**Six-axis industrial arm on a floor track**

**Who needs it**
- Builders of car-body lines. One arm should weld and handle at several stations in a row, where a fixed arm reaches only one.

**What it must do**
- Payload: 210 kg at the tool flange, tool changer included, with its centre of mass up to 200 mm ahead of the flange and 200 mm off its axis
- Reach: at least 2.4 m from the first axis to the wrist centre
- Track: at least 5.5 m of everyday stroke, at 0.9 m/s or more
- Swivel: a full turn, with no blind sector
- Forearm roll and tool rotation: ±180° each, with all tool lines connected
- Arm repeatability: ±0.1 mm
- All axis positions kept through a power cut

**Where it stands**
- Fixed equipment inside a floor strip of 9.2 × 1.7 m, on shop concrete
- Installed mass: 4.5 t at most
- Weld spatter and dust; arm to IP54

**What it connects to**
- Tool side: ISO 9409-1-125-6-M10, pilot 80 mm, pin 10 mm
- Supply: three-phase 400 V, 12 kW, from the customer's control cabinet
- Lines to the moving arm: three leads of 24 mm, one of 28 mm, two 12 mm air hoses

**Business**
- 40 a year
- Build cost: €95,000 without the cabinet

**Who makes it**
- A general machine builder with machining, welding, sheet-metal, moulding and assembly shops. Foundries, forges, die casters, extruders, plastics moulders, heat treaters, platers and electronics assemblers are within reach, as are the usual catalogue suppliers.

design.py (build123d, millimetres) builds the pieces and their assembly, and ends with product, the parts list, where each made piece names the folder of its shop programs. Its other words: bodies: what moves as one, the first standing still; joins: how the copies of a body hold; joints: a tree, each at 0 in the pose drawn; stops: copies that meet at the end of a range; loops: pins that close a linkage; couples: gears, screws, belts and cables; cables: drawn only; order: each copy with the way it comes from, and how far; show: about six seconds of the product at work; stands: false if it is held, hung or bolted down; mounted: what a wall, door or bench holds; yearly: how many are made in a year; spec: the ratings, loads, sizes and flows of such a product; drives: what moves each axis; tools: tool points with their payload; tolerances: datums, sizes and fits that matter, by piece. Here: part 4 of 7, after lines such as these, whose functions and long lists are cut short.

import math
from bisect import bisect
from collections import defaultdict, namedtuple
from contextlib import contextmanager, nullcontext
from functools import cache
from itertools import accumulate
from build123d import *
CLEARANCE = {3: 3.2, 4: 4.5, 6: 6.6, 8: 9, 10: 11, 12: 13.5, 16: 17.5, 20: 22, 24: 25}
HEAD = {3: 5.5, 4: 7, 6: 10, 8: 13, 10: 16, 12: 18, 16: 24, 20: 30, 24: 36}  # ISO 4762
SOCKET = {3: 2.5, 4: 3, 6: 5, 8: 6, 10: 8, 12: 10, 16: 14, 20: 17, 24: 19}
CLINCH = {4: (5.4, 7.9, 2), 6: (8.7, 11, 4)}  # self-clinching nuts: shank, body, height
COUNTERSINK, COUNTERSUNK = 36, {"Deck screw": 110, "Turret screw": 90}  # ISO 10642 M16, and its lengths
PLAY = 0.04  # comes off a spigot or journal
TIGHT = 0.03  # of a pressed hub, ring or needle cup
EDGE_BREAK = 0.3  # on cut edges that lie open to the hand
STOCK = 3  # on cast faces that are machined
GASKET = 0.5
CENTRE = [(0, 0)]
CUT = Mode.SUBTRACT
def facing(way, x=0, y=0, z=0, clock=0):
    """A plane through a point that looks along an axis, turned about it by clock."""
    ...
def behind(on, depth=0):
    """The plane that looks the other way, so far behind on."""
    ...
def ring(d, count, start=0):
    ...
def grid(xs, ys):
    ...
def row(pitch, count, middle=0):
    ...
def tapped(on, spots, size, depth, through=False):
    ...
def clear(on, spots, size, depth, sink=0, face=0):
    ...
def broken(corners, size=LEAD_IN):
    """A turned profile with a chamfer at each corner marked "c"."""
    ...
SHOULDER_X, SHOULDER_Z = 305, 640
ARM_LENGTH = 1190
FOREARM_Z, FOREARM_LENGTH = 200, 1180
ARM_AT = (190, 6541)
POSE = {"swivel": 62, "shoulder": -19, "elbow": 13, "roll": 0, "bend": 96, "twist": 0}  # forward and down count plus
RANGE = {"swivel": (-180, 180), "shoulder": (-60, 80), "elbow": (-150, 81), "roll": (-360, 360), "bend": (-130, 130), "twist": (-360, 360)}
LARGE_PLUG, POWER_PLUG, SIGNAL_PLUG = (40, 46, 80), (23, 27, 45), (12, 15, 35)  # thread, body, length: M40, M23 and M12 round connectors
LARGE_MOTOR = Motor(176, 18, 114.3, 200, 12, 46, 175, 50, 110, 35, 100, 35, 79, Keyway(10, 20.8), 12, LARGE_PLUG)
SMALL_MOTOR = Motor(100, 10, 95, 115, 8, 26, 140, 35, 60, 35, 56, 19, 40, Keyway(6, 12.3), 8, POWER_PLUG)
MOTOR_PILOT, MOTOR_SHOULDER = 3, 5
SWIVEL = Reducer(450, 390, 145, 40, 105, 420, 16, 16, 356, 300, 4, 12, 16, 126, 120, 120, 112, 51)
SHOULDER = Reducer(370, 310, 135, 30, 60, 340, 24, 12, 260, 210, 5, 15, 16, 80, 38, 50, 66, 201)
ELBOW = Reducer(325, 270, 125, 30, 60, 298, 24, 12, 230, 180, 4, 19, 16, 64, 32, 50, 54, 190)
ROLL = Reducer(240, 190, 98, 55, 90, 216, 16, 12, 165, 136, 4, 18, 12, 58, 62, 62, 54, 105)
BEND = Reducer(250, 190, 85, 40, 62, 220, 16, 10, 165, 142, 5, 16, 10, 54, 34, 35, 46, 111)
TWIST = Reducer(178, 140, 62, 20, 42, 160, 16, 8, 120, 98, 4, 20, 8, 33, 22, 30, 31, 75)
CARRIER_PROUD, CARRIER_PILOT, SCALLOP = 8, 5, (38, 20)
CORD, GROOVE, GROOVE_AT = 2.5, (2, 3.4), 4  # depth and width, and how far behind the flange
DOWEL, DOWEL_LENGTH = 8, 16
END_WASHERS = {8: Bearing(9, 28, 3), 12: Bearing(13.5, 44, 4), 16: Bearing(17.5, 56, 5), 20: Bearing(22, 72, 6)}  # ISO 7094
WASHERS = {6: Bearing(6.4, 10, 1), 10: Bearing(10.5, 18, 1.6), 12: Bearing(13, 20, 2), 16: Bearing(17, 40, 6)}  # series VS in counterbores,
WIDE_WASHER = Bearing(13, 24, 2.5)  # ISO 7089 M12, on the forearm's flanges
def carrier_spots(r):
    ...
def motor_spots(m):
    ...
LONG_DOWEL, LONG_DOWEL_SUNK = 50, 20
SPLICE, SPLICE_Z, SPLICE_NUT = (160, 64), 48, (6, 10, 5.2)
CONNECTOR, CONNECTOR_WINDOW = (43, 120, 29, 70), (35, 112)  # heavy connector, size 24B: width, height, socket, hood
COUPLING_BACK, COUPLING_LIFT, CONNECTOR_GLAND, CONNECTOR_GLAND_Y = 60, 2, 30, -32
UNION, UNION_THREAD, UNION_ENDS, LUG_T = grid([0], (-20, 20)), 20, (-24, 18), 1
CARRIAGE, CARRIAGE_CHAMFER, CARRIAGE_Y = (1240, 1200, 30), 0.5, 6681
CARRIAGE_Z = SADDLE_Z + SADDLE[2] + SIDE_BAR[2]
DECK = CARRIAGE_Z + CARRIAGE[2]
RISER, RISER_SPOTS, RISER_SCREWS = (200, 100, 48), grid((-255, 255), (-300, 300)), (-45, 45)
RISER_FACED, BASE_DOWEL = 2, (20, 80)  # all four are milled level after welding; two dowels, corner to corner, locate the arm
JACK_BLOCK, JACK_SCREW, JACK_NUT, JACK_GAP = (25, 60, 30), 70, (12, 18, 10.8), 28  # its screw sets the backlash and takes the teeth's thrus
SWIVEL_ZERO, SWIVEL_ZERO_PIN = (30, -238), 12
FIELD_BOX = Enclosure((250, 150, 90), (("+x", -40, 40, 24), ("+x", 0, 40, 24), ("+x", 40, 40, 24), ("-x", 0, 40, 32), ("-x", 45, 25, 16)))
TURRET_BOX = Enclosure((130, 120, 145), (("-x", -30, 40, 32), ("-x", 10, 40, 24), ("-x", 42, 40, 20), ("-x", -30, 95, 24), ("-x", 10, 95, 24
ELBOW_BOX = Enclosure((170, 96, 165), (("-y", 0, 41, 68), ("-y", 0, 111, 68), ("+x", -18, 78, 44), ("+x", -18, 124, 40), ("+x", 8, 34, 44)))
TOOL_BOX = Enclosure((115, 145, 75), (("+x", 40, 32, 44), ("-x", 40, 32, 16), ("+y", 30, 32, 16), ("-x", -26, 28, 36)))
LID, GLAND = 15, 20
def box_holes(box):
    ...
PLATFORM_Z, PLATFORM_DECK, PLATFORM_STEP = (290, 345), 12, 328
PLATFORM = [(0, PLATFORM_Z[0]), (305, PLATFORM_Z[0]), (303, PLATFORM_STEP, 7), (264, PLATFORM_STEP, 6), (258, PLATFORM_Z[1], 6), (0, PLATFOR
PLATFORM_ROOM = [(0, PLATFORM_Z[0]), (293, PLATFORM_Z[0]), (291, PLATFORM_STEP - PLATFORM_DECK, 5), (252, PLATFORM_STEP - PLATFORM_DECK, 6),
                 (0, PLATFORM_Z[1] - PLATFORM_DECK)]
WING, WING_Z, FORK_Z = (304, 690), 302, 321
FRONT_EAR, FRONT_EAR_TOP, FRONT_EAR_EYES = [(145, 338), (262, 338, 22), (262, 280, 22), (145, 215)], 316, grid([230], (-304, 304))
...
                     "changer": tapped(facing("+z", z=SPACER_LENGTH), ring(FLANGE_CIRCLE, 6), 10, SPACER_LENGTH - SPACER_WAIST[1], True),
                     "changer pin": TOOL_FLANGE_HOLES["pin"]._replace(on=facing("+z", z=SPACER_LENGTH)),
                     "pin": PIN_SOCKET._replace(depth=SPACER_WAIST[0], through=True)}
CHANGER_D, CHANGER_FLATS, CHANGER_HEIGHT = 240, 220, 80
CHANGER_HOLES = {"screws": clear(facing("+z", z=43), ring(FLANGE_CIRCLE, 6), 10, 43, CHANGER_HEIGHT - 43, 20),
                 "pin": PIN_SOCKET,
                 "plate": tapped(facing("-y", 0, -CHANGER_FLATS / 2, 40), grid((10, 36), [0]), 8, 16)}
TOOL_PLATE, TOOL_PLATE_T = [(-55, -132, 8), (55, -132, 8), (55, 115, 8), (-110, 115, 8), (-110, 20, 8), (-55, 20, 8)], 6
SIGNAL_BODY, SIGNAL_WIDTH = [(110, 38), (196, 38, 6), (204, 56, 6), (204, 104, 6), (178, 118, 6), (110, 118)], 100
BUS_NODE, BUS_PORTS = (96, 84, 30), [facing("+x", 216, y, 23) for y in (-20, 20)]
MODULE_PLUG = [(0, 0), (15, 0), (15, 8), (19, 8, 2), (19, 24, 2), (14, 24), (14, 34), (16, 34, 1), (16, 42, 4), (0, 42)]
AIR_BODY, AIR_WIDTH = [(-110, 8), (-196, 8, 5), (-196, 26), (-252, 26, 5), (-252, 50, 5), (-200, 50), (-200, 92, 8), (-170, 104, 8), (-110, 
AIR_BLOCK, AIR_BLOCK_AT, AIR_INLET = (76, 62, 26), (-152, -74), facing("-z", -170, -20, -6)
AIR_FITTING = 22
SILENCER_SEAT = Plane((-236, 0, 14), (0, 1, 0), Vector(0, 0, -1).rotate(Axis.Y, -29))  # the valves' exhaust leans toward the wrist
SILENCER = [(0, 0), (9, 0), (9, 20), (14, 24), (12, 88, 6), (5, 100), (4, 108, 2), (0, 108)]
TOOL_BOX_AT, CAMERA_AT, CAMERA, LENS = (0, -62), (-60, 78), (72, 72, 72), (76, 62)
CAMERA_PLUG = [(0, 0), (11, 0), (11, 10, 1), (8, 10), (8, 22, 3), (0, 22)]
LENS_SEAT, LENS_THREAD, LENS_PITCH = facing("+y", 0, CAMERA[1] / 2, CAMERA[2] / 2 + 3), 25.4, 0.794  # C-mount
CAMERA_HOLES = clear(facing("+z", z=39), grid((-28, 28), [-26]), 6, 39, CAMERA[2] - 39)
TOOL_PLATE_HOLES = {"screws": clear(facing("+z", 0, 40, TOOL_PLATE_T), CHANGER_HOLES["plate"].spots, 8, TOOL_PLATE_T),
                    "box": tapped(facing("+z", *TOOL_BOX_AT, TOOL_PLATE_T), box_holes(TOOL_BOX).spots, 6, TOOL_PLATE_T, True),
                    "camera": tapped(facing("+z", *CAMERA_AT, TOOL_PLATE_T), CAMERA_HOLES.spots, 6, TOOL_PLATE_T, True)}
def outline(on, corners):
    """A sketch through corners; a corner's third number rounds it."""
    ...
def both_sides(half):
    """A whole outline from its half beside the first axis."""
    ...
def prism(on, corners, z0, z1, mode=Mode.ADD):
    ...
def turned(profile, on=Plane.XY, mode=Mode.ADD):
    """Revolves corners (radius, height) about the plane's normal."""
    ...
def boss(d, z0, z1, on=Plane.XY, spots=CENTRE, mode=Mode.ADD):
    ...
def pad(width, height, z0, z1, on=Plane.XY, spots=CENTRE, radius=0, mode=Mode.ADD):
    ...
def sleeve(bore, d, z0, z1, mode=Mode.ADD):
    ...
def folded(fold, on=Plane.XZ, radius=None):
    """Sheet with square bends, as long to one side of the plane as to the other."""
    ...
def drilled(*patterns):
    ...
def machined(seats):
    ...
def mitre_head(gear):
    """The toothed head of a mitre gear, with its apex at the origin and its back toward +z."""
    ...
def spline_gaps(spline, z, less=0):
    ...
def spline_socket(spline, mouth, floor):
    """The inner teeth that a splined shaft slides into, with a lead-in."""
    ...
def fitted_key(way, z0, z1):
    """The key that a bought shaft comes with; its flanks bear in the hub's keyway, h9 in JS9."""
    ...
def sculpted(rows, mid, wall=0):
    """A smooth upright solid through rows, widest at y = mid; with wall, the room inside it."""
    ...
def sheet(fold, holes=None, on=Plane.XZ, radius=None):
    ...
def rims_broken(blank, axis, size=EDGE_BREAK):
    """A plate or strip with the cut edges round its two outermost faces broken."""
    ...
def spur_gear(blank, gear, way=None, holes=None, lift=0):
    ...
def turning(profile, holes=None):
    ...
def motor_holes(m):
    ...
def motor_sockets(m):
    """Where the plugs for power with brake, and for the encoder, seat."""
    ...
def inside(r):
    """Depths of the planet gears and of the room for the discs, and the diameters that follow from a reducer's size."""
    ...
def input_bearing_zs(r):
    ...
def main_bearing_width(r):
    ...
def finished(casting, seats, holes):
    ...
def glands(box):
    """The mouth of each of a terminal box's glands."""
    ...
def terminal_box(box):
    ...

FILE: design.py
def lid_holes(box):
    return clear(facing("+z", z=box.size[2] - LID + 3), grid(row(box.size[0] - 16, 2), row(box.size[1] - 16, 2)), 4, 3, LID - 3)


def lid_taps(box):
    return tapped(facing("+z", z=box.size[2] - LID), lid_holes(box).spots, 4, 10)


def box_lid(box):
    width, height, depth = box.size
    with BuildPart() as part:
        pad(width, height, depth - LID, depth, radius=8)
        fillet(part.edges().group_by(Axis.Z)[-1], 2)
        pad(width - 30, height - 30, depth - LID, depth - 3, radius=5, mode=CUT)
        drilled(lid_holes(box))
    return part.part


@cache
def make_field_box():
    return terminal_box(FIELD_BOX)


@cache
def make_field_box_lid():
    return box_lid(FIELD_BOX)


@cache
def make_turret_box():
    return terminal_box(TURRET_BOX)


@cache
def make_turret_box_lid():
    return box_lid(TURRET_BOX)


@cache
def make_wiring_box():
    return terminal_box(ELBOW_BOX)


@cache
def make_wiring_box_lid():
    return box_lid(ELBOW_BOX)


@cache
def make_tool_box():
    return terminal_box(TOOL_BOX)


@cache
def make_tool_box_lid():
    return box_lid(TOOL_BOX)


# ---------------------------------------------------------------- turret


def lug(radius, angle, y0, y1, x=0, z=0):
    pad(*LUG, y0, y1, facing("+y", x, 0, z, -angle), [(radius, 0)], 5)


def buttress(radius, angle, back, y0, y1, x=0, z=0):
    """The root of a stop lug, which spreads behind it."""
    tip, foot, half = radius + LUG[0] / 2, radius - BUTTRESS[0], back * LUG[1] / 2
    prism(facing("+y", x, 0, z, -angle), [(foot, -half), (tip, -half, 5), (tip, half, 5), (foot, back * BUTTRESS[1])], y0, y1)


@cache
def turret_casting():
    under = PLATFORM_Z[1] - PLATFORM_DECK
    with BuildPart() as part:
        pad(*WING, WING_Z, PLATFORM_Z[1], radius=12)
        pad(*ARCH_PAD, PLATFORM_Z[0], PLATFORM_Z[1], spots=[(ARCH_PAD_X, 0)], radius=12)
        fillet(part.edges().group_by(Axis.Z)[-1], 3)
        turned(PLATFORM)
        prism(Plane.XY, both_sides(REAR_EAR), PLATFORM_Z[0], REAR_EAR_TOP)
        for side in (1, -1):
            prism(Plane.XY, [(x, side * y, *radius) for x, y, *radius in FRONT_EAR], WING_Z, FRONT_EAR_TOP)
        add(sculpted(PEDESTAL, -45))
        prism(Plane.XZ, PIVOT_RIB, -122, -100)
        turned(PLATFORM_ROOM, mode=CUT)
        pad(WING[0] - 2 * PLATFORM_DECK, WING[1] - 2 * PLATFORM_DECK, PLATFORM_Z[0], under, radius=6, mode=CUT)
        pad(ARCH_PAD[0] - 2 * PLATFORM_DECK, ARCH_PAD[1] - 2 * PLATFORM_DECK, PLATFORM_Z[0], under, spots=[(ARCH_PAD_X, 0)], radius=6, mode=CUT)
        pad(*BOX_EAR, -PLATFORM_DECK, 0, TURRET_BOX_ON, [(BOX_EAR[0] / 3, 0)], 20)
        pad(SADDLE_CLIP[0] + 8, SADDLE_CLIP[1] + 8, -24, 0, TURRET_CLAMP_ON, radius=12)
        boss(22, -24, -4, TURRET_HOLES["arch"].on, TURRET_HOLES["arch"].spots)
        with BuildPart() as plinth:
            prism(Plane.XY, both_sides(PLINTH), PLATFORM_Z[0], under + 4)
            fillet(plinth.edges().group_by(Axis.Z)[-1], 3)
        with BuildPart(mode=CUT):
            add(sculpted(PEDESTAL, -45, PEDESTAL_WALL))
            for near, far in FEED_RIB_YS:
                prism(Plane.XZ, FEED_RIB, -far, -near, CUT)
            boss(FLUTE + 2 * PLATFORM_DECK, PLATFORM_Z[0], SHOULDER_Z, spots=[max(carrier_spots(SWIVEL), key=lambda at: at[0] - at[1] / 2)], mode=CUT)
        boss(PLINTH_CORE[0], *PLATFORM_Z, spots=[PLINTH_CORE[1:]], mode=CUT)
        boss(30, *PLATFORM_Z, spots=[SWIVEL_ZERO])
        for holes in (TURRET_HOLES["fork pockets right"], TURRET_HOLES["fork pockets left"]):
            pad(44, 34, -10, 0, holes.on, holes.spots, 6)
        turned(PIVOT_BOSS, PIVOT_SEAT)
        boss(44, 0, 60, TURRET_HOLES["pivot"].on, mode=CUT)
        boss(390, STOCK, 60, SHOULDER_SEAT, mode=CUT)
        turned(SHOULDER_DRUM, SHOULDER_AXIS)
        boss(96, -STOP_PIN_SUNK - 12, STOCK, STOP_PIN_SEAT)
        boss(STOP_PIN_D - 2 * STOCK, -STOCK - STOP_PIN_SUNK, STOCK, STOP_PIN_SEAT, mode=CUT)
        for angle, back in zip(stop_angles(SHOULDER_LUG, "shoulder"), (1, -1)):
            buttress(SHOULDER_LUG[0], angle, back, -16, 22, SHOULDER_X, SHOULDER_Z)
            lug(SHOULDER_LUG[0], angle, 22, 72, SHOULDER_X, SHOULDER_Z)
        pad(GUARD.length + 4, 70, -30, 0, TURRET_HOLES["guard"].on, radius=8)
        turned(SHOULDER_ROOM, SHOULDER_AXIS, CUT)
        boss(30, -34, -10, SHOULDER_MOTOR_SEAT, motor_spots(LARGE_MOTOR))  # keep the motor's screws out of the grease
        boss(276, STOCK, 60, SHOULDER_MOTOR_SEAT, mode=CUT)
        turned(SWIVEL_MOTOR_BOSS, SWIVEL_MOTOR_SEAT)
        boss(228, PLATFORM_Z[0], 360, mode=CUT)
        boss(2 * TURRET_HUB[6][0], *[TURRET_HUB[k][1] for k in (0, 6)], mode=CUT)
        turned(TURRET_HUB)
        boss(118, 375, 400, mode=CUT)
        boss(FLUTE, TURRET_HUB_TOP, 540, spots=carrier_spots(SWIVEL) + FLUTE_MOUTHS, mode=CUT)
        boss(72, -110, STOCK, SWIVEL_MOTOR_SEAT, mode=CUT)
    return part.part


@cache
def make_swivel_stop_pin():
    return turning(STOP_PIN)


@cache
def make_turret():
    return finished(turret_casting(), TURRET_SEATS, TURRET_HOLES)

@cache
def make_centre_gear():
    return spur_gear(CENTRE_GEAR_BLANK, CENTRE_GEAR, holes=CENTRE_GEAR_HOLES)


@cache
def make_swivel_pinion():
    return spur_gear(SWIVEL_PINION_BLANK, SWIVEL_PINION, LARGE_MOTOR.keyway)


@cache
def harness_arch_casting():
    half, rim = ARCH_FLANGE[0] / 2, ARCH_FLANGE[1]
    (foot_x, foot_z), (knee_x, knee_z, radius), (head_x, head_z, _) = ARCH_BACK
    hollow = [(foot_x + rim, foot_z), (knee_x + rim, knee_z - rim / 2, radius - rim), (head_x + rim, head_z - rim / 2), (head_x + rim, foot_z)]
    with BuildPart() as part:
        prism(Plane.XZ, ARCH_BACK + ARCH_FRONT, -half, half)
        prism(Plane.XZ, hollow, ARCH_WEB / 2, half, CUT)
        prism(Plane.XZ, hollow, -half, -ARCH_WEB / 2, CUT)
        pad(*ARCH_WINDOW, -half, half, Plane.XZ, [ARCH_WINDOW_AT], 18, CUT)
        pad(*ARCH_FOOT[:2], -ARCH_FOOT[2], STOCK, HARNESS_ARCH_SEATS["foot"].on, radius=10)
        pad(*CLEAT[:2], -HARNESS_ARCH_HOLES["cleat"].depth, 0, CLEAT_ON, radius=8)
        pad(ARCH_WEB, CLEAT[1], -2 * rim, 0, CLEAT_ON)
        boss(20, -half - ARCH_WEB / 2, 0, HARNESS_ARCH_HOLES["post"].on, HARNESS_ARCH_HOLES["post"].spots)
    return part.part


@cache
def make_harness_arch():
    return finished(harness_arch_casting(), HARNESS_ARCH_SEATS, HARNESS_ARCH_HOLES)


@cache
def make_harness_post():
    with BuildPart() as part:
        folded(HARNESS_POST, Plane.YZ)
        prism(Plane.XZ, POST_OUTLINE, -HARNESS_POST.length, HARNESS_POST.length, Mode.INTERSECT)
        pad(12, 5, 170, 190, spots=POST_TIES, radius=2, mode=CUT)
        drilled(*POST_HOLES.values())
    return part.part


@cache
def make_harness_guard():
    with BuildPart() as part:
        folded(GUARD)
        prism(Plane.XY, both_sides(GUARD_PLAN), -200, 200, Mode.INTERSECT)
        drilled(*GUARD_HOLES.values())
    return part.part


@cache
def make_guard_gusset():
    with BuildPart() as part:
        prism(Plane.XZ, GUARD_GUSSET, -GUARD.t / 2, GUARD.t / 2)
    return part.part


@cache
def make_cable_cleat():
    with BuildPart() as part:
        pad(*CLEAT[:2], 0, CLEAT[2], radius=6)
        fillet(part.edges().group_by(Axis.Z)[-1], 3)
        boss(CLEAT_BORE, -CLEAT[1], CLEAT[1], Plane.XZ, [(0, CLEAT_Z)], CUT)
        drilled(CLEAT_HOLES)
    return part.part


@cache
def make_saddle_clip():
    with BuildPart() as part:
        pad(*SADDLE_CLIP[:2], 0, SADDLE_CLIP[2], radius=6)
        boss(TRUNK_D + 12, -SADDLE_CLIP[1] / 2, SADDLE_CLIP[1] / 2, Plane.XZ, [(0, SADDLE_CLIP_Z)])
        boss(TRUNK_D + 2, -SADDLE_CLIP[1], SADDLE_CLIP[1], Plane.XZ, [(0, SADDLE_CLIP_Z)], CUT)
        drilled(SADDLE_CLIP_HOLES)
    return part.part


@cache
def make_harness_clamp():
    with BuildPart() as part:
        pad(*CLAMP[:2], 0, CLAMP[2], radius=12)
        boss(SLEEVE_D + 2, -CLAMP[1], CLAMP[1], Plane.XZ, grid([0], CLAMP_BORES), CUT)
        drilled(CLAMP_HOLES)
    return part.part


# ---------------------------------------------------------------- lower arm and balancer


@cache
def lower_arm_casting():
    head, elbow = facing("+y", STRUT_HEAD[0], 0, STRUT_HEAD[1]), facing("+y", z=ARM_LENGTH, clock=-90)
    with BuildPart() as room:
        add(sculpted(ARM_ROWS, ARM_MID, ARM_WALL).moved(Pos(0, 0, -1)))
        turned(ARM_BULKHEAD, elbow, CUT)
    with BuildPart() as part:
        add(sculpted(ARM_ROWS, ARM_MID))
        prism(ARM_RIB_ON, ARM_RIB, -85, 0)
        prism(ARM_RIB_ON, ARM_RIB_POCKET, -ARM_RIB_DEPTH, 0, CUT)
        with BuildPart():
            revolve(outline(Plane((0, 0, 0), facing("-y", clock=ARM_HOOD_ANGLES[0]).x_dir, facing("-y", clock=ARM_HOOD_ANGLES[0]).y_dir), ARM_HOOD),
                    Axis((0, 0, 0), (0, -1, 0)), ARM_HOOD_ANGLES[1] - ARM_HOOD_ANGLES[0])
            split(bisect_by=ARM_HOOD_FADE)
        prism(Plane.XZ, ARM_PAD, -ARM_MID, -ARM_PAD_YS["edge"])
        pad(*ARM_BLOCK[2:], -110, -ARM_PAD_YS["block"], Plane.XZ, [ARM_BLOCK[:2]], 12)
        for x, z, width, height in ARM_BARS:
            pad(width, height, -ARM_PAD_YS["bar"], -ARM_MID, Plane.XZ, [(x, z)], 8)
        prism(Plane.XZ, ARM_WEDGE, -ARM_PAD_YS["wedge"], -ARM_MID)
        add(room.part, mode=CUT)
        turned(ARM_HUB_WEB, facing("+y"))
        with BuildPart(mode=Mode.INTERSECT):
            prism(Plane.XZ, ARM_FOOT, -300, 0)
            boss(ARM_HUB, 0, 300, facing("+y"))
        boss(276, ARM_MID, 300, facing("+y"), mode=CUT)  # lets a driver reach the hub's screws
        boss(ARM_HUB, *ARM_HUB_Y, facing("+y"))
        boss(300, ARM_HUB_Y[0] - STOCK, ARM_HUB_Y[0], facing("+y"))
        boss(124, 70, 88, facing("+y"), mode=CUT)  # grease room
        turned(ARM_SCOOP, elbow, CUT)
        turned(ARM_CUP, elbow)
        prism(Plane.XZ, ARM_EAR, -190, -155)
        boss(120, 245, PIN_SEAT.origin.Y + STOCK, head)
        boss(44, 240, 300, head, mode=CUT)
        boss(80, *PIN_BOSS_Y, head)
        boss(SPACER_D - 2 * STOCK, *PIN_BOSS_Y, head, mode=CUT)
        for on in ARM_CLAMPS_ON:
            pad(CLAMP[0], 30, -26, 0, on, radius=8)
        lug(*SHOULDER_LUG[:2], 30, 100)
        lug(*ELBOW_LUG[:2], 50, 135, z=ARM_LENGTH)
        for x, z, width, height in ARM_WINDOWS:
            pad(width, height, -150, -80, Plane.XZ, [(x, z)], 28, CUT)
        boss(30, -150, -80, Plane.XZ, ARM_PORTS, CUT)  # core holes
    return part.part


@cache
def make_lower_arm():
    return finished(lower_arm_casting(), ARM_SEATS, ARM_HOLES)


def strut_eye():
    boss(EYE, -EYE_WIDTH / 2, EYE_WIDTH / 2, Plane.XZ)
    boss(EYE_BORE, -EYE_WIDTH, EYE_WIDTH, Plane.XZ, mode=CUT)


@cache
def make_balancer_cylinder():
    tube, bore, end = STRUT_TUBE / 2, STRUT_BORE / 2, -STRUT_TUBE_LENGTH
    with BuildPart() as part:
        turned([(0, -30), (20, -30), (20, -62), (tube, -75, 8), (tube, end, 5), (STRUT_ROD / 2 + PLAY, end), (STRUT_ROD / 2 + PLAY, end + 70), (bore, end + 70), (bore, -100), (0, -100)])
        strut_eye()
    return part.part


@cache
def make_balancer_rod():
    rod, piston = STRUT_ROD / 2, STRUT_BORE / 2 - PLAY
    with BuildPart() as part:
        turned([(0, 30), (20, 30), (20, 55), (rod, 60), (rod, STRUT_ROD_LENGTH - 30), (piston, STRUT_ROD_LENGTH - 30), (piston, STRUT_ROD_LENGTH), (0, STRUT_ROD_LENGTH)])
        strut_eye()
    return part.part


@cache
def make_balancer_head_pin():
    return turning(HEAD_PIN, HEAD_PIN_HOLES)


@cache
def make_balancer_spacer():
    return turning(PIN_SPACER)


@cache
def make_bore_cap():
    return turning(BORE_CAP)


@cache
def make_balancer_foot_pin():
    return turning(FOOT_PIN)


# ---------------------------------------------------------------- elbow and forearm


@cache
def elbow_casting():
    with BuildPart() as part:
        turned(ELBOW_DRUM, facing("+y"))
        boss(15, -48, -ELBOW_HOLES["reducer rear"].depth, ELBOW_SEAT, ELBOW_OPEN, CUT)
        prism(Plane.XZ, ELBOW_WEB, -35, -5)
        boss(22, -40, 0, Plane.XZ, [ELBOW_EYE], CUT)
        prism(Plane.XZ, ELBOW_NECK, -ELBOW_NECK_Y[1], -ELBOW_NECK_Y[0])
        prism(Plane.YZ, ELBOW_CHIN, *ELBOW_CHIN_X)
        for near, far in ELBOW_TIE_YS:
            prism(Plane.XZ, ELBOW_TIE, -far, -near)
        pad(184, 184, -32, STOCK, ELBOW_MOTOR_SEAT, radius=28)
        turned(GEAR_CASE, FOREARM_AXIS)
        for axis in TRAINS:
            pad(*LOBE, GEAR_CASE_REAR - LOBE_FRONT, -2, wrist_motor_seat(axis), radius=30)
            pad(110, 110, -3, STOCK, wrist_motor_seat(axis), radius=18)
        for angle, back in zip(stop_angles(ELBOW_LUG, "elbow"), (1, -1)):
            buttress(ELBOW_LUG[0], angle, back, 52, 88)
        boss(44, GEAR_CASE_REAR - 14, GEAR_CASE_REAR, FOREARM_AXIS)  # closes the needle cup's bore
        for port in ELBOW_PORTS:
            boss(24, -10, 0, port.on)
        prism(Plane.YZ, BOX_WING, *BOX_WING_X)
        boss(28, BOX_WING_X[1], BOX_PLATE_X + STOCK, Plane.YZ, BOX_PLATE_HOLES["screws"].spots)
        prism(Plane.XZ, ELBOW_POCKET, -ELBOW_POCKET_Y[1], -ELBOW_POCKET_Y[0], CUT)
        prism(Plane.YZ, CHIN_POCKET, *CHIN_POCKET_X, CUT)
        turned(ELBOW_ROOM, facing("+y"), CUT)
        turned(GEAR_ROOM, FOREARM_AXIS, CUT)
        for axis in TRAINS:
            boss(89, -pinion_length("roll") - 8, STOCK, wrist_motor_seat(axis), mode=CUT)
    return part.part


@cache
def make_elbow_housing():
    return finished(elbow_casting(), ELBOW_SEATS, ELBOW_HOLES)


@cache
def forearm_casting():
    with BuildPart() as part:
        turned(FOREARM_TUBE, FOREARM_AXIS)
        pad(*FOREARM_PAD[:2], -FOREARM_PAD[2], FOREARM_PAD[2], facing("+z", FOREARM_PAD_X, 0, FOREARM_Z), radius=10)
        pad(40, 70, 0, 5, FOREARM_PORT, mode=CUT)
        turned(FOREARM_ROOM, FOREARM_AXIS, CUT)
    return part.part


@cache
def make_forearm_tube():
    return finished(forearm_casting(), FOREARM_SEATS | FOREARM_BACK_FACES, FOREARM_HOLES)


def drive_shaft(axis):
    t, cup, length = TRAINS[axis], needle_cup(axis), shaft_length(axis)
    with BuildPart() as part:
        turned(broken([(t.bore / 2, 0), (t.d / 2, 0, "c"), (t.d / 2, length, "c"), (t.bore / 2, length)], SHAFT_LEAD_IN))
        extrude(spline_gaps(SPLINES[axis], length), SPLINES[axis].length, dir=(0, 0, -1), mode=CUT)
        if cup:
            boss(cup.d, 0, cup_floors(axis)[0], mode=CUT)
            boss(cup.d, cup_floors(axis)[1], length, mode=CUT)
        if axis in SNAP_RINGS:
            d, *ends = ring_groove(axis)
            sleeve(d, t.d + 1, *ends, CUT)
        with BuildSketch(Plane.YZ.offset(t.d / 2 - KEY_SUNK)):
            with Locations((0, key_place(axis))):
                SlotOverall(KEY[2], KEY[0], rotation=90)
        extrude(amount=KEY[1], mode=CUT)
    return part.part


def wrist_wheel(axis):
    return spur_gear(wheel_blank(axis), WRIST_WHEEL, shaft_keyway(axis))


def wrist_pinion(axis):
    return spur_gear(pinion_blank(axis), WRIST_PINION, SMALL_MOTOR.keyway, lift=pinion_length(axis))


@cache
def make_roll_shaft():
    return drive_shaft("roll")


@cache
def make_roll_wheel():
    return wrist_wheel("roll")


@cache
def make_roll_pinion():
    return wrist_pinion("roll")


@cache
def make_bend_shaft():
    return drive_shaft("bend")


@cache
def make_bend_wheel():
    return wrist_wheel("bend")


@cache
def make_bend_pinion():
    return wrist_pinion("bend")


@cache
def make_twist_shaft():
    return drive_shaft("twist")


@cache
def make_twist_wheel():
    return wrist_wheel("twist")


@cache
def make_twist_pinion():
    return wrist_pinion("twist")


def wiring_box_blank():
    with BuildPart() as part:
        prism(Plane.YZ, BOX_PLATE, 0, BOX_PLATE_T)
        pad(*BOX_PLATE_WINDOW[:2], 0, BOX_PLATE_T, Plane.YZ, [BOX_PLATE_WINDOW[2:]], 20, CUT)
        drilled(*BOX_PLATE_HOLES.values())
    return part.part


@cache
def make_wiring_box_plate():
    return rims_broken(wiring_box_blank(), Axis.X)


@cache
def drum_casting():
    r, (x0, x1), wall = DRUM_D / 2, DRUM_X, DRUM_WALL
    with BuildPart() as part:
        turned([(DRUM_HOLE / 2, x0), (r, x0, 14), (r, x1), (r - wall, x1), (r - wall, x0 + wall, 9), (DRUM_HOLE / 2, x0 + wall)], Plane.YZ)
        pad(44, 190, 90, r, spots=[(DRUM_INLET_X, 0)], radius=20, mode=CUT)
        turned([(DRUM_CORE, x0 + 1), (DRUM_CORE + wall, x0 + 1), (DRUM_CORE + wall, x1), (DRUM_CORE, x1)], Plane.YZ)
        split(bisect_by=Plane.XY.offset(0.3))
        boss(24, -DRUM_HOLES.depth - STOCK, 6, DRUM_HOLES.on, DRUM_HOLES.spots)
    return part.part


@cache
def make_cable_drum_half():
    return finished(drum_casting(), DRUM_SEATS, {"screws": DRUM_HOLES})


@cache
def collar_casting():
    r, (x0, x1), wall = DRUM_D / 2, COLLAR_X, DRUM_WALL
    with BuildPart() as part:
        turned([(DRUM_HOLE / 2, x1), (r, x1, 14), (r, x0), (r - wall, x0), (r - wall, x1 - wall, 9), (DRUM_HOLE / 2, x1 - wall)], Plane.YZ)
        split(bisect_by=Plane.XY.offset(0.3))
        boss(20, -COLLAR_HOLES.depth, STOCK, COLLAR_HOLES.on, COLLAR_HOLES.spots)
        boss(GROMMET.d, x1 - wall, x1, Plane.YZ, [COLLAR_OUTLET], CUT)
    return part.part


@cache
def make_cable_collar_half():
    return finished(collar_casting(), COLLAR_SEATS, {"straps": COLLAR_HOLES})


@cache
def make_collar_slide_strip():
    with BuildPart() as part:
        turned([(SLIDE_BORE / 2, 2), (DRUM_HOLE / 2 + 4, 2), (DRUM_HOLE / 2 + 4, 0), (DRUM_HOLE / 2, 0), (DRUM_HOLE / 2, -DRUM_WALL), (DRUM_HOLE / 2 + 4, -DRUM_WALL),
                (DRUM_HOLE / 2 + 4, -DRUM_WALL - 2), (SLIDE_BORE / 2, -DRUM_WALL - 2)], Plane.YZ)
        split(bisect_by=Plane.XY.offset(2))
    return part.part


@cache
def make_hose_grommet():
    bore, groove, lip = GROMMET
    with BuildPart() as part:
        sleeve(bore, groove + 2 * lip, -DRUM_WALL - lip, lip)
        sleeve(groove, groove + 3 * lip, -DRUM_WALL, 0, CUT)
    return part.part


# ---------------------------------------------------------------- wrist


@cache
def wrist_body_casting():
    with BuildPart() as part:
        turned(WRIST_NECK, facing("+x"))
        turned(WRIST_HEAD, facing("+y"))
        pad(236, 60, *STRAP_LUG_X, facing("+x"), radius=10)
        boss(24, -12, 0, WRIST_HOLES["grease"].on)
        turned(NECK_ROOM, facing("+x"), CUT)
        turned(HEAD_ROOM, facing("+y"), CUT)
    return part.part


@cache
def make_wrist_body():
    return finished(wrist_body_casting(), {**WRIST_SEATS, "screw face": WRIST_SCREW_FACE}, WRIST_HOLES)


@cache
def make_seal_wear_ring():
    return turning(SEAL_RING)


@cache
def bending_housing_casting():
    with BuildPart() as pocket:
        turned(HAND_POCKET, facing("+x"))
        prism(facing("+y"), both_sides([(120, 32), (136, 50), (170, 50)]), CHEEK_Y[0], -5, Mode.INTERSECT)
    with BuildPart() as haunches:
        prism(facing("+y"), both_sides(HAUNCH), CHEEK_Y[1] - 1, -5)
        prism(Plane.YZ, both_sides([(-60, 112), (-40, 84, 40), (0, 62)]), 0, 200, Mode.INTERSECT)
        boss(BEND.body + 2, -60, 0, facing("+y"), mode=CUT)
        for end in RANGE["bend"]:
            boss(NECK_SWING, 0, 250, Plane((0, 0, 0), z_dir=facing("+y", clock=180 - end - math.copysign(LUG_GAP, end)).x_dir), mode=CUT)
    with BuildPart() as part:
        boss(BEND.flange, *CHEEK_Y, facing("+y"))
        prism(facing("+y"), both_sides(CHEEK_WEB), CHEEK_Y[0] + STOCK + 2, CHEEK_Y[1])
        prism(facing("+y"), both_sides(HAND_WEDGE), CHEEK_Y[1], 70)
        add(haunches.part)
        prism(facing("+y"), both_sides(HAND_PAD), 68, SPUR_CASE_Y + STOCK)
        boss(161, 60, 100, facing("+y"), mode=CUT)  # lets a driver reach the carrier's screws
        turned(HAND_BARREL, facing("+x"))
        boss(22, -14, 0, HAND_PORT)
        boss(BEND.body - 2 * STOCK, *CHEEK_Y, facing("+y"), mode=CUT)
        turned(HAND_ROOM, facing("+x"), CUT)
        add(pocket.part, mode=CUT)
        boss(55, 0, 100, facing("+y", CROSS_X), mode=CUT)
    return part.part

@cache
def make_bending_housing():
    with BuildPart() as part:
        add(finished(bending_housing_casting(), HAND_SEATS, HAND_HOLES))
        for on in (HAND_SEATS[name].on for name in ("cheek face", "front face", "case face")):
            face = part.faces().filter_by(on).filter_by(lambda face: on.contains(face.center(), 0.01)).sort_by(SortBy.AREA)[-1]
            chamfer(face.outer_wire().edges(), EDGE_BREAK)
    return part.part


@cache
def make_bevel_cartridge():
    return turning(CARTRIDGE, CARTRIDGE_HOLES)


@cache
def make_neck_spacer():
    return turning(NECK_SPACER)


@cache
def make_bend_bevel_pinion():
    end = BEND_PINION_END
    with BuildPart() as part:
        mitre_head(LARGE_MITRE)
        boss(NECK_BEARING.bore + 7, LARGE_MITRE.back, NECK_BEARING_AT[0])
        boss(NECK_BEARING.bore, LARGE_MITRE.back, end)
        boss(NEEDLE_25.bore + 0.6, 0, end, mode=CUT)
        boss(NEEDLE_25.d, 0, NEEDLE_AT[1] + NEEDLE_25.width, mode=CUT)
        boss(TRAINS["bend"].d + 1, CIRCLIP_AT - 0.2, end - 28, mode=CUT)
        spline_socket(SPLINES["bend"], end, end - 28)
    return part.part


@cache
def make_twist_bevel_pinion():
    end = 205
    with BuildPart() as part:
        mitre_head(SMALL_MITRE)
        turned([(0, SMALL_MITRE.back), (NEEDLE_25.bore / 2, SMALL_MITRE.back), (NEEDLE_25.bore / 2, end - 3), (CIRCLIP.bore / 2 - 0.3, end), (0, end)])
        sleeve(CIRCLIP.bore, 30, CIRCLIP_AT, CIRCLIP_AT + CIRCLIP.width + 0.05, CUT)
        spline_socket(SPLINES["twist"], end, end - 30)
    return part.part


def stub_end(start):
    return tapped(facing("+z", z=start + STUB), CENTRE, 8, 20)


def keyed_stub(start):
    boss(SMALL_MOTOR.shaft - PLAY, start, start + STUB)
    fitted_key(SMALL_MOTOR.keyway, start + 2, start + STUB - 2)
    drilled(stub_end(start))


@cache
def make_bend_bevel_wheel():
    with BuildPart() as part:
        mitre_head(LARGE_MITRE)
        keyed_stub(LARGE_MITRE.back)
    return part.part


@cache
def make_twist_bevel_wheel():
    with BuildPart() as part:
        mitre_head(SMALL_MITRE)
        keyed_stub(SMALL_MITRE.back)
    return part.part


@cache
def make_cross_bevel_gear():
    with BuildPart() as part:
        mitre_head(SMALL_MITRE)
        boss(CROSS_BEARING.bore + 7, SMALL_MITRE.back, CROSS_BEARING_AT[0] - SHIMS["Cross shim"].width)
        boss(CROSS_BEARING.bore, SMALL_MITRE.back, CROSS_FACE - 0.5)
        boss(SMALL_MOTOR.shaft - PLAY, SMALL_MITRE.back, CROSS_FACE)
        keyed_stub(CROSS_FACE)
    return part.part


@cache
def make_bearing_retainer():
    with BuildPart() as part:
        sleeve(*RETAINER[:2], 0, RETAINER.width)
        drilled(*RETAINER_HOLES.values())
    return part.part


@cache
def make_cross_spur_gear():
    return spur_gear(CROSS_GEAR_BLANK, CROSS_GEAR, SMALL_MOTOR.keyway)


def spur_case_outline():
    with BuildSketch() as sketch:
        SlotCenterPoint((CROSS_X / 2, 0), (CROSS_X, 0), SPUR_CASE_D)
    return sketch.sketch


@cache
def make_spur_case():
    with BuildPart() as part:
        extrude(spur_case_outline(), SPUR_CASE_HEIGHT, dir=(0, 0, 1))
        machined(SPUR_CASE_SEATS)
        drilled(*SPUR_CASE_HOLES.values())
    return part.part


@cache
def make_spur_cover():
    with BuildPart() as part:
        extrude(spur_case_outline(), SPUR_COVER_T, dir=(0, 0, 1))
        drilled(*SPUR_COVER_HOLES.values())
    return part.part


@cache
def make_wrist_cap():
    return turning(WRIST_CAP, WRIST_CAP_HOLES)


@cache
def make_tool_flange():
    return turning(TOOL_FLANGE, TOOL_FLANGE_HOLES)


@cache
def make_collar_strap():
    return rims_broken(sheet(STRAP, STRAP_HOLES, Plane.XY), Axis.Z)


@cache
def make_hose_arch():
    return sheet(ARCH, ARCH_HOLES, Plane.YZ, ARCH_RADIUS)


# ---------------------------------------------------------------- tool


@cache
def make_tool_spacer():
    with BuildPart() as part:
        turned(SPACER_BLANK)
        turned([*[(SPACER_RADII[1], z, SPACER_FILLET) for z in SPACER_WAIST], *[(SPACER_RADII[0], z) for z in SPACER_WAIST[::-1]]], mode=CUT)
        drilled(*TOOL_SPACER_HOLES.values())
    return part.part


@cache
def make_tool_changer():
    pilot = (FLANGE_PILOT - PLAY) / 2
    with BuildPart() as part:
        turned(broken([(0, -6), (pilot, -6, "c"), (pilot, 0), (CHANGER_D / 2, 0, 4), (CHANGER_D / 2, CHANGER_HEIGHT, 4), (48, CHANGER_HEIGHT),
                       (48, CHANGER_HEIGHT + 30), (40, CHANGER_HEIGHT + 40), (0, CHANGER_HEIGHT + 40)]))
        pad(CHANGER_FLATS, CHANGER_FLATS, -10, 200, mode=Mode.INTERSECT)
        boss(18, CHANGER_HEIGHT, CHANGER_HEIGHT + 45, spots=ring(190, 2, 45))  # guide pins
        with Locations(*[(x, y, CHANGER_HEIGHT + 18) for x, y in ring(88, 6)]):
            Sphere(8, rotation=(0, 0, 15))  # locking balls
        drilled(*CHANGER_HOLES.values())
    return part.part


@cache
def make_changer_signal_module():
    half = SIGNAL_WIDTH / 2
    with BuildPart() as part:
        prism(Plane.XZ, SIGNAL_BODY, -half, half)
        pad(64, 50, -half - 3, half + 3, Plane.XZ, [(156, 76)], 6)  # side covers
        boss(8, -half - 6, half + 6, Plane.XZ, grid((132, 180), (59, 93)))  # their screws' heads
        boss(5, SIGNAL_BODY[-1][1], SIGNAL_BODY[-1][1] + 6, spots=grid(row(14, 3, 146), row(14, 5)))  # spring contacts
    return part.part


@cache
def make_changer_bus_node():
    floor = SIGNAL_BODY[0][1]
    with BuildPart() as part:
        pad(*BUS_NODE[:2], floor - BUS_NODE[2], floor, spots=[((CHANGER_FLATS + BUS_NODE[0]) / 2, 0)], radius=8)
        fillet(part.edges().group_by(Axis.Z)[0], 6)
        for on in BUS_PORTS:
            boss(16, -12, 0, on)
    return part.part


@cache
def make_changer_socket():
    return turning(MODULE_PLUG)


@cache
def make_changer_air_module():
    half = AIR_WIDTH / 2
    with BuildPart() as part:
        prism(Plane.XZ, AIR_BODY, -half, half)
        pad(*AIR_BLOCK[:2], AIR_BODY[0][1], AIR_BODY[0][1] + AIR_BLOCK[2], spots=[AIR_BLOCK_AT], radius=6)
        boss(36, -16, 0, AIR_INLET)
        boss(26, -24, 0, SILENCER_SEAT)
        boss(24, 190, 222, facing("-x"), grid(row(30, 3), [72]))  # solenoids
        boss(10, -half - 5, half + 5, Plane.XZ, grid((-126, -180), (56, 86)))  # screws' heads
    return part.part


@cache
def make_changer_air_fitting():
    with BuildPart() as part:
        prism(Plane.XY, ring(23, 6), 0, 9)
        turned([(0, 9), (9.5, 9), (9.5, AIR_FITTING, 2), (0, AIR_FITTING)])
    return part.part


@cache
def make_changer_silencer():
    with BuildPart() as part:
        turned(SILENCER)
        prism(Plane.XY, ring(27, 6), 0, 12)
    return part.part


@cache
def make_camera_plug():
    return turning(CAMERA_PLUG)


@cache
def make_tool_plate():
    with BuildPart() as part:
        prism(Plane.XY, TOOL_PLATE, 0, TOOL_PLATE_T)
        drilled(*TOOL_PLATE_HOLES.values())
    return part.part


@cache
def make_camera():
    with BuildPart() as part:
        pad(*CAMERA[:2], 0, CAMERA[2], radius=4)
        boss(LENS_THREAD, -6, 0, LENS_SEAT, mode=CUT)
        drilled(CAMERA_HOLES)
    return part.part


@cache
def make_camera_lens():
    r, length = LENS[0] / 2, LENS[1]
    return turning([(0, -4), (LENS_THREAD / 2, -4), (LENS_THREAD / 2, 0), (25, 0), (25, 6),
                    (r, 6, 2), (r, 22), (r - 2, 24), (r - 2, length), (r - 6, length), (r - 8, length - 6), (0, length - 4)])


# ---------------------------------------------------------------- standard parts


def plain_ring(b):
    with BuildPart() as part:
        sleeve(b.bore, b.d, 0, b.width)
    return part.part


def drawn_cup(b, floor=0):
    """A needle bearing, whose thin shell is oversize until it is pressed in."""
    with BuildPart() as part:
        boss(b.d + TIGHT, 0, b.width)
        boss(b.bore + PLAY, floor, b.width, mode=CUT)
    return part.part


def lip_seal(b, squeeze=0):
    lip, rim = (b.bore + PLAY) / 2 - squeeze, (b.d + squeeze) / 2
    return turning([(rim, 0), (rim, b.width), (lip + 1, b.width), (lip, 2), (lip + 1.5, 2), (lip + 2.2, b.width - 2), (rim - 1.5, b.width - 2), (rim - 1.5, 0)])


def sealing_ring(b):
    """A lip seal with the section of a needle cup."""
    lip, rim = b.bore / 2 - 0.2, b.d / 2 + 0.1
    return turning([(rim, 0), (rim, b.width), (lip + 0.8, b.width), (lip, 0.5), (lip + 0.9, 0.5), (lip + 1.6, b.width - 1), (rim - 1, b.width - 1), (rim - 1, 0)])


def race(b, outer):
    """One ring of a ball bearing; the balls are drawn as a bead on the inner one."""
    split, w = (b.bore + b.d) / 4 + PLAY * outer, b.width
    rim = b.d / 2 if outer else b.bore / 2
    land = split + (1 if outer else -1) * (b.d - b.bore) / 12
    return turning(broken([(rim, 0, "c"), (rim, w, "c"), (land, w), (land, 0.85 * w), (split - 1, 0.8 * w), (split + 1, w / 2), (split - 1, 0.2 * w), (land, 0.15 * w), (land, 0)], 0.6))


@cache
def make_centre_bearing_outer_ring():
    return race(CENTRE_BEARING, True)


@cache
def make_centre_bearing_inner_ring():
    return race(CENTRE_BEARING, False)


@cache
def make_shaft_bearing_outer_ring():
    return race(SHAFT_BEARING, True)


@cache
def make_shaft_bearing_inner_ring():
    return race(SHAFT_BEARING, False)


@cache
def make_neck_bearing_outer_ring():
    return race(NECK_BEARING, True)


@cache
def make_neck_bearing_inner_ring():
    return race(NECK_BEARING, False)


@cache
def make_cross_bearing_outer_ring():
    return race(CROSS_BEARING, True)


@cache
def make_cross_bearing_inner_ring():
    return race(CROSS_BEARING, False)


@cache
def make_needle_bearing_18():
    return drawn_cup(NEEDLE_18)


@cache
def make_needle_bearing_25():
    return drawn_cup(NEEDLE_25)


@cache
def make_needle_bearing_32():
    return drawn_cup(NEEDLE_32)


@cache
def make_thrust_washer_18():
    return plain_ring(THRUST_18)


@cache
def make_thrust_washer_25():
    return plain_ring(THRUST_25)


@cache
def make_thrust_washer_32():
    return plain_ring(THRUST_32)


@cache
def make_end_washer_m8():
    return plain_ring(END_WASHERS[8])


@cache
def make_end_washer_m12():
    return plain_ring(END_WASHERS[12])


@cache
def make_end_washer_m16():
    return plain_ring(END_WASHERS[16])


@cache
def make_end_washer_m20():
    return plain_ring(END_WASHERS[20])


@cache
def make_washer_m6():
    return plain_ring(WASHERS[6])


@cache
def make_washer_m10():
    return plain_ring(WASHERS[10])


@cache
def make_washer_m12():
    return plain_ring(WASHERS[12])


@cache
def make_wide_washer_m12():
    return plain_ring(WIDE_WASHER)


@cache
def make_washer_m16():
    return plain_ring(WASHERS[16])


@cache
def make_sleeve_oil_seal():
    return lip_seal(SLEEVE_SEAL, squeeze=0.4)


@cache
def make_case_oil_seal():
    return lip_seal(CASE_SEAL, squeeze=0.4)


def snap_ring(b):
    with BuildPart() as part:
        sleeve(b.bore, b.d, 0, b.width)
        pad(b.d, 3, 0, b.width, spots=[(b.d / 2, 0)], mode=CUT)
    return part.part


@cache
def make_circlip():
    return snap_ring(CIRCLIP)


@cache
def make_wheel_snap_ring():
    return snap_ring(WHEEL_RING)


@cache
def make_shaft_snap_ring():
    return snap_ring(SHAFT_RING)


@cache
def make_shaft_oil_seal():
    return lip_seal(SHAFT_SEAL, squeeze=0.4)


@cache
def make_sealing_ring_18():
    return sealing_ring(CUP_SEALS["bend"])


@cache
def make_sealing_ring_32():
    return sealing_ring(CUP_SEALS["roll"])


@cache
def make_wheel_shim():
    return plain_ring(SHIMS["Wheel shim"])


@cache
def make_cross_shim():
    return plain_ring(SHIMS["Cross shim"])


@cache
def make_stub_shim():
    return plain_ring(SHIMS["Stub shim"])


@cache
def make_cartridge_shim():
    shim = SHIMS["Cartridge shim"]
    with BuildPart() as part:
        sleeve(shim.bore, shim.d, 0, shim.width)
        boss(CLEARANCE[4], 0, shim.width, spots=CARTRIDGE_HOLES["screws"].spots, mode=CUT)
    return part.part


@cache
def make_bearing_lock_nut():
    with BuildPart() as part:
        turned([(LOCK_NUT.bore / 2, 0), (26, 0), (LOCK_NUT.d / 2, 3), (LOCK_NUT.d / 2, LOCK_NUT.width), (LOCK_NUT.bore / 2, LOCK_NUT.width)])
        pad(6, 6, 0, LOCK_NUT.width, spots=ring(LOCK_NUT.d, 4), mode=CUT)
    return part.part


def o_ring(body):
    with BuildPart() as part:
        Torus((body + CORD) / 2 - GROOVE[0], CORD / 2)
    return part.part


@cache
def make_o_ring_390():
    return o_ring(SWIVEL.body)


@cache
def make_o_ring_310():
    return o_ring(SHOULDER.body)


@cache
def make_o_ring_270():
    return o_ring(ELBOW.body)


@cache
def make_o_ring_190():
    return o_ring(ROLL.body)


@cache
def make_o_ring_140():
    return o_ring(TWIST.body)


@cache
def make_shaft_key():
    with BuildPart() as part:
        with BuildSketch(Plane.YZ):
            SlotOverall(KEY[2], KEY[0], rotation=90)
        extrude(amount=KEY[1])
    return part.part


def dowel(d, length):
    return turning(broken([(0, 0), (d / 2, 0, "c"), (d / 2, length, "c"), (0, length)]))


@cache
def make_dowel():
    return dowel(DOWEL, DOWEL_LENGTH)


@cache
def make_long_dowel():
    return dowel(DOWEL, LONG_DOWEL)


@cache
def make_base_dowel():
    return dowel(*BASE_DOWEL)


@cache
def make_tool_dowel():
    return dowel(*TOOL_DOWEL)


@cache
def make_grease_plug():
    with BuildPart() as part:
        turned([(0, -8), (5, -8), (5, 0), (7, 0), (7, 3), (0, 3)])
        prism(Plane.XY, ring(5.8, 6), -2, 3, CUT)
    return part.part


def nut(size, flats, height):
    with BuildPart() as part:
        with BuildSketch():
            RegularPolygon(flats / 2, 6, major_radius=False)
            Circle(size / 2, mode=CUT)
        extrude(amount=height)
    return part.part


def clinch_nut(size):
    shank, body, height = CLINCH[size]
    return turning([(size / 2, -0.9), (shank / 2, -0.9), (shank / 2, 0), (body / 2, 0), (body / 2, height), (size / 2, height)])


@cache
def make_clinch_nut_m4():
    return clinch_nut(4)


@cache
def make_clinch_nut_m6():
    return clinch_nut(6)


@cache
def make_air_union():
    with BuildPart() as part:
        boss(UNION_THREAD, *UNION_ENDS)
        prism(Plane.XY, ring(27, 6, 30), 0, 10)
        boss(10, *UNION_ENDS, mode=CUT)
    return part.part


@cache
def make_air_union_nut():
    return nut(UNION_THREAD, 24, 6)


@cache
def make_earth_lug():
    with BuildPart() as part:
        pad(12, 28, 0, LUG_T, spots=[(0, 8)], radius=5)
        pad(7, 9, 0, 6, spots=[(0, 17.5)])  # crimp
        boss(CLEARANCE[6], 0, LUG_T, mode=CUT)
    return part.part


@cache
def make_foot_nut():
    return nut(20, 30, 18)


@cache
def make_splice_nut():
    return nut(*SPLICE_NUT)


@cache
def make_jack_nut():
    return nut(*JACK_NUT)


@cache
def make_anchor_nut():
    return nut(16, 24, 14.8)


def countersunk_screw(length, size=16, sink=COUNTERSINK):
    sunk, rim = size / 16, 3 * size / 16
    with BuildPart() as part:
        turned([(0, -sunk), (sink / 2 - rim, -sunk), (sink / 2 - rim, -rim), (size / 2, (size - sink) / 2), (size / 2, -length - sunk), (0, -length - sunk)])
        with BuildSketch():
            RegularPolygon(5 * size / 16, 6, major_radius=False)
        extrude(amount=-2 * rim, mode=CUT)
    return part.part


@cache
def make_arch_screw():
    return countersunk_screw(*ARCH_SCREW)


@cache
def make_deck_screw():
    return countersunk_screw(COUNTERSUNK["Deck screw"])


@cache
def make_turret_screw():
    return countersunk_screw(COUNTERSUNK["Turret screw"])


@cache
def make_cap_screw(size, length):
    with BuildPart() as part:
        boss(size, -length, 0)
        boss(HEAD[size], 0, size)
        with BuildSketch(Plane.XY.offset(size)):
            RegularPolygon(SOCKET[size] / 2, 6, major_radius=False)
        extrude(amount=-size / 2, mode=CUT)
    return part.part


# ---------------------------------------------------------------- where each copy stands, in the order of assembly

places, bodies, joins, order, screw_sizes = defaultdict(list), defaultdict(list), [], [], {}
steps = [order]
WORLD = Location()


def spot(at, *local):
    return [round(v, 3) for v in (at * Pos(*local or (0, 0, 0))).position]


def toward(at, way="+z"):
    local = facing(way).z_dir if isinstance(way, str) else Vector(way)
    return [round(v, 6) + 0.0 for v in (at * Pos(local)).position - at.position]


def place(name, body, *locations):
    first = len(places[name])
    places[name] += locations
    copies = [f"{name}-{first + k + 1}" for k in range(len(locations))]
    bodies[body] += copies
    return copies


def put(copies, at=WORLD, way="+z", travel=80):
    """One step; way is an axis of at, or a list of moves in its coordinates."""
    steps[-1].append({"put": copies, **({"from": toward(at, way), "travel": travel} if isinstance(way, str) else {"path": [toward(at, move) for move in way]})})


def fit(name, body, locations, way="+z", travel=80):
    """Places copies that each come in along their own axis."""
    locations = locations if isinstance(locations, list) else [locations]
    copies, alike = place(name, body, *locations), defaultdict(list)
    for copy, at in zip(copies, locations):
        alike[tuple(toward(at, way if isinstance(way, str) else way[0]))].append((copy, at))
    for batch in alike.values():
        put([copy for copy, _ in batch], batch[0][1], way, travel)
    return copies


def join(kind, copies, others):
    """Joins each copy to its share of the others."""
    joins.extend([copy, others[k * len(others) // len(copies)], kind] for k, copy in enumerate(copies))
    return copies


def at_holes(frames, holes):
    return [at * holes.on.location * Pos(x, y) for at in (frames if isinstance(frames, list) else [frames]) for x, y in holes.spots]


def screws(body, frames, holes, length, beside=None, locked=False):
    """Screws go straight in; where something overhangs them, beside gives the move that brings each over its hole."""
    locked = locked or holes.size > 3 and not 25 < length <= 200
    name, travel = f"Cap screw M{holes.size}x{length}" + ", thread lock" * locked, length + holes.sink + 2
    screw_sizes[name] = holes.size, length
    if not beside:
        return fit(name, body, at_holes(frames, holes), travel=travel)
    for at, (x, y) in zip(at_holes(frames, holes), holes.spots):
        fit(name, body, at, [(0, 0, travel + 2.5 * holes.size), beside(x, y)])


def washers(body, frames, holes, beside=None, wide=False):
    """Lays a washer on each hole, and gives the holes as the screws then find them."""
    name, travel = ("Wide washer" if wide else "Washer") + f" M{holes.size}", holes.sink + 10
    if beside:
        for at, (x, y) in zip(at_holes(frames, holes), holes.spots):
            fit(name, body, at, [(0, 0, travel), beside(x, y)])
    else:
        fit(name, body, at_holes(frames, holes), travel=travel)
    return holes._replace(on=holes.on.offset((WIDE_WASHER if wide else WASHERS[holes.size]).width))


def dowels(name, body, frames, holes, into):
    """Presses a dowel to the floor of each hole."""
    join("press", fit(name, body, [at * Pos(Z=-holes.depth) for at in at_holes(frames, holes)], travel=3 * holes.depth), into)


def outward(x, y):
    return math.copysign(100, x), 0, 0


def end_screw(body, at, size, length):
    """A large washer and a screw that keep a hub on its shaft."""
    fit(f"End washer M{size}", body, at, travel=50)
    screws(body, at, clear(facing("+z", z=END_WASHERS[size].width), CENTRE, size, 0), length)


@contextmanager
def aside(name, at, way, travel=200):
    steps.append([])
    yield
    group = steps.pop()
    steps[-1].append({"group": name, "steps": group})
    put(["@" + name], at, way, travel)


def fit_with_nuts(name, body, at, patterns, way=None, travel=80):
    """A sheet with its clinch nuts pressed in from behind; with a way, that is done aside."""
    with aside(f"{name.lower()} {len(places[name]) + 1}", at, way, travel) if way else nullcontext():
        copy = fit(name, body, at)
        for holes in patterns.values():
            if holes.kind == "clinch":
                join("press", fit(f"Clinch nut M{holes.size}", body, [hole * Pos(Z=-holes.depth) * Rot(X=180) for hole in at_holes(at, holes)], travel=12), copy)
    return copy


def earth_lug(body, frame, holes):
    at = frame * holes.on.location
    fit("Earth lug", body, at, travel=20)
    screws(body, at, clear(facing("+z", z=LUG_T), CENTRE, holes.size, LUG_T), 10)
    return body, at * facing("+y", 0, 22, 3).location


def motor(size, body, rotor, at, phase=0):
    return [*place(f"{size} motor stator", body, at), *place(f"{size} motor rotor", rotor, at * Rot(Z=phase)),
            *place(f"{size} motor brake", body, at), *place(f"{size} motor encoder", body, at)]


motors, motor_plugs = {}, {}


def drive(axis, m, body, frame, seat, pinion=None, phase=0, pinion_seat=0, gasket=GASKET):
    """Fits an axis's motor on its gasket, with the pinion on its shaft."""
    size, at, rotor = "Large" if m is LARGE_MOTOR else "Small", frame * behind(seat, -gasket).location, axis + " rotor"
    if gasket:
        fit(f"{size} motor gasket", body, frame * seat.location, travel=20)
    motors[axis] = motor(size, body, rotor, at, phase)
    if pinion:
        with aside(axis + " motor", at, "-z", 130):
            put(motors[axis])
            fit(pinion, rotor, at * Pos(Z=MOTOR_SHOULDER) * Rot(Z=phase))
            end_screw(rotor, at * Pos(Z=MOTOR_SHOULDER + pinion_seat), m.end_screw, 25 if m is LARGE_MOTOR else 20)
    else:
        put(motors[axis], at, "-z", 130)
    screws(body, at, motor_holes(m), 35 if m is LARGE_MOTOR else 25)
    motor_plugs[axis] = [(body, at * on.offset(plug[2]).location) for on, plug in zip(motor_sockets(m), (m.plug, SIGNAL_PLUG))]

def reducer(name, r, case_body, case_at, body, at, input_body, phase=0):
    """A reducer with its O-ring and dowel."""
    i = inside(r)
    unit = [*place(f"{name} reducer case", case_body, case_at),
            *place(f"{name} reducer main bearing", case_body, case_at * Pos(Z=-i.front), case_at * Pos(Z=-i.rear - main_bearing_width(r))),
            *place(f"{name} reducer oil seal", case_body, case_at * Pos(Z=-CARRIER_PROUD - 8.5)),
            *place(f"{name} reducer carrier", body, at),
            *place(f"{name} reducer crankshaft", body, *[at * Pos(x, y) for x, y in ring(2 * r.crank, 3)]),
            *place(f"{name} reducer cycloid disc", body, at * Pos(THROW, 0, 1 - (i.front + i.rear) / 2), at * Pos(-THROW, 0, -i.rear)),
            *place(f"{name} reducer input gear", input_body, at * Rot(Z=phase))]
    if r in INPUT_BEARINGS:
        unit += place(f"{name} reducer input bearing", body, *[at * Pos(Z=z) for z in input_bearing_zs(r)])
    put(unit)
    fit(f"O-ring {r.body}", case_body, case_at * Pos(Z=-r.rear - GROOVE_AT), "-z", r.length - r.rear + 10)
    join("press", fit("Dowel", body, at * Pos(-r.dowel, 0, -DOWEL_LENGTH / 2), travel=20), [f"{name} reducer carrier-1"])


def ball_bearing(name, housing, body, shaft_body, at, way="+z", travel=60):
    rings = place(name + " outer ring", body, at) + place(name + " inner ring", shaft_body, at)
    put(rings, at, way, travel)
    if housing:
        join("press", rings[:1], [housing])  # the cross shafts' rings are a push fit behind their retainers
    return rings


mouths = {}


def enclosure(name, box, body, at):
    fit(name, body, at, travel=30)
    screws(body, at, box_holes(box), 10)
    fit(name + " lid", body, at, travel=20)
    screws(body, at, lid_holes(box), 10)
    mouths[name] = [(body, at * on.location) for on in glands(box)]


def heavy_connectors(name, holes, back, body, frames, way):
    fit(name, body, frames, way, 30)
    screws(body, frames, holes, 12 if holes.size == 4 else 16)
    fit("Heavy plug", body, frames, travel=30)
    return [((body, at * Pos(0, CONNECTOR_GLAND_Y, sum(CONNECTOR[2:]) + CONNECTOR_GLAND)), (body, at * back.location)) for at in frames]


def grease_plugs(body, frame, *patterns, travel=12):
    fit("Grease plug", body, [at for holes in patterns for at in at_holes(frame, holes)], travel=travel)


CARRIAGE_AT = Pos(0, CARRIAGE_Y, CARRIAGE_Z)
BASE = Pos(*ARM_AT, DECK + RISER[2])
TURRET = BASE * Rot(Z=POSE["swivel"])
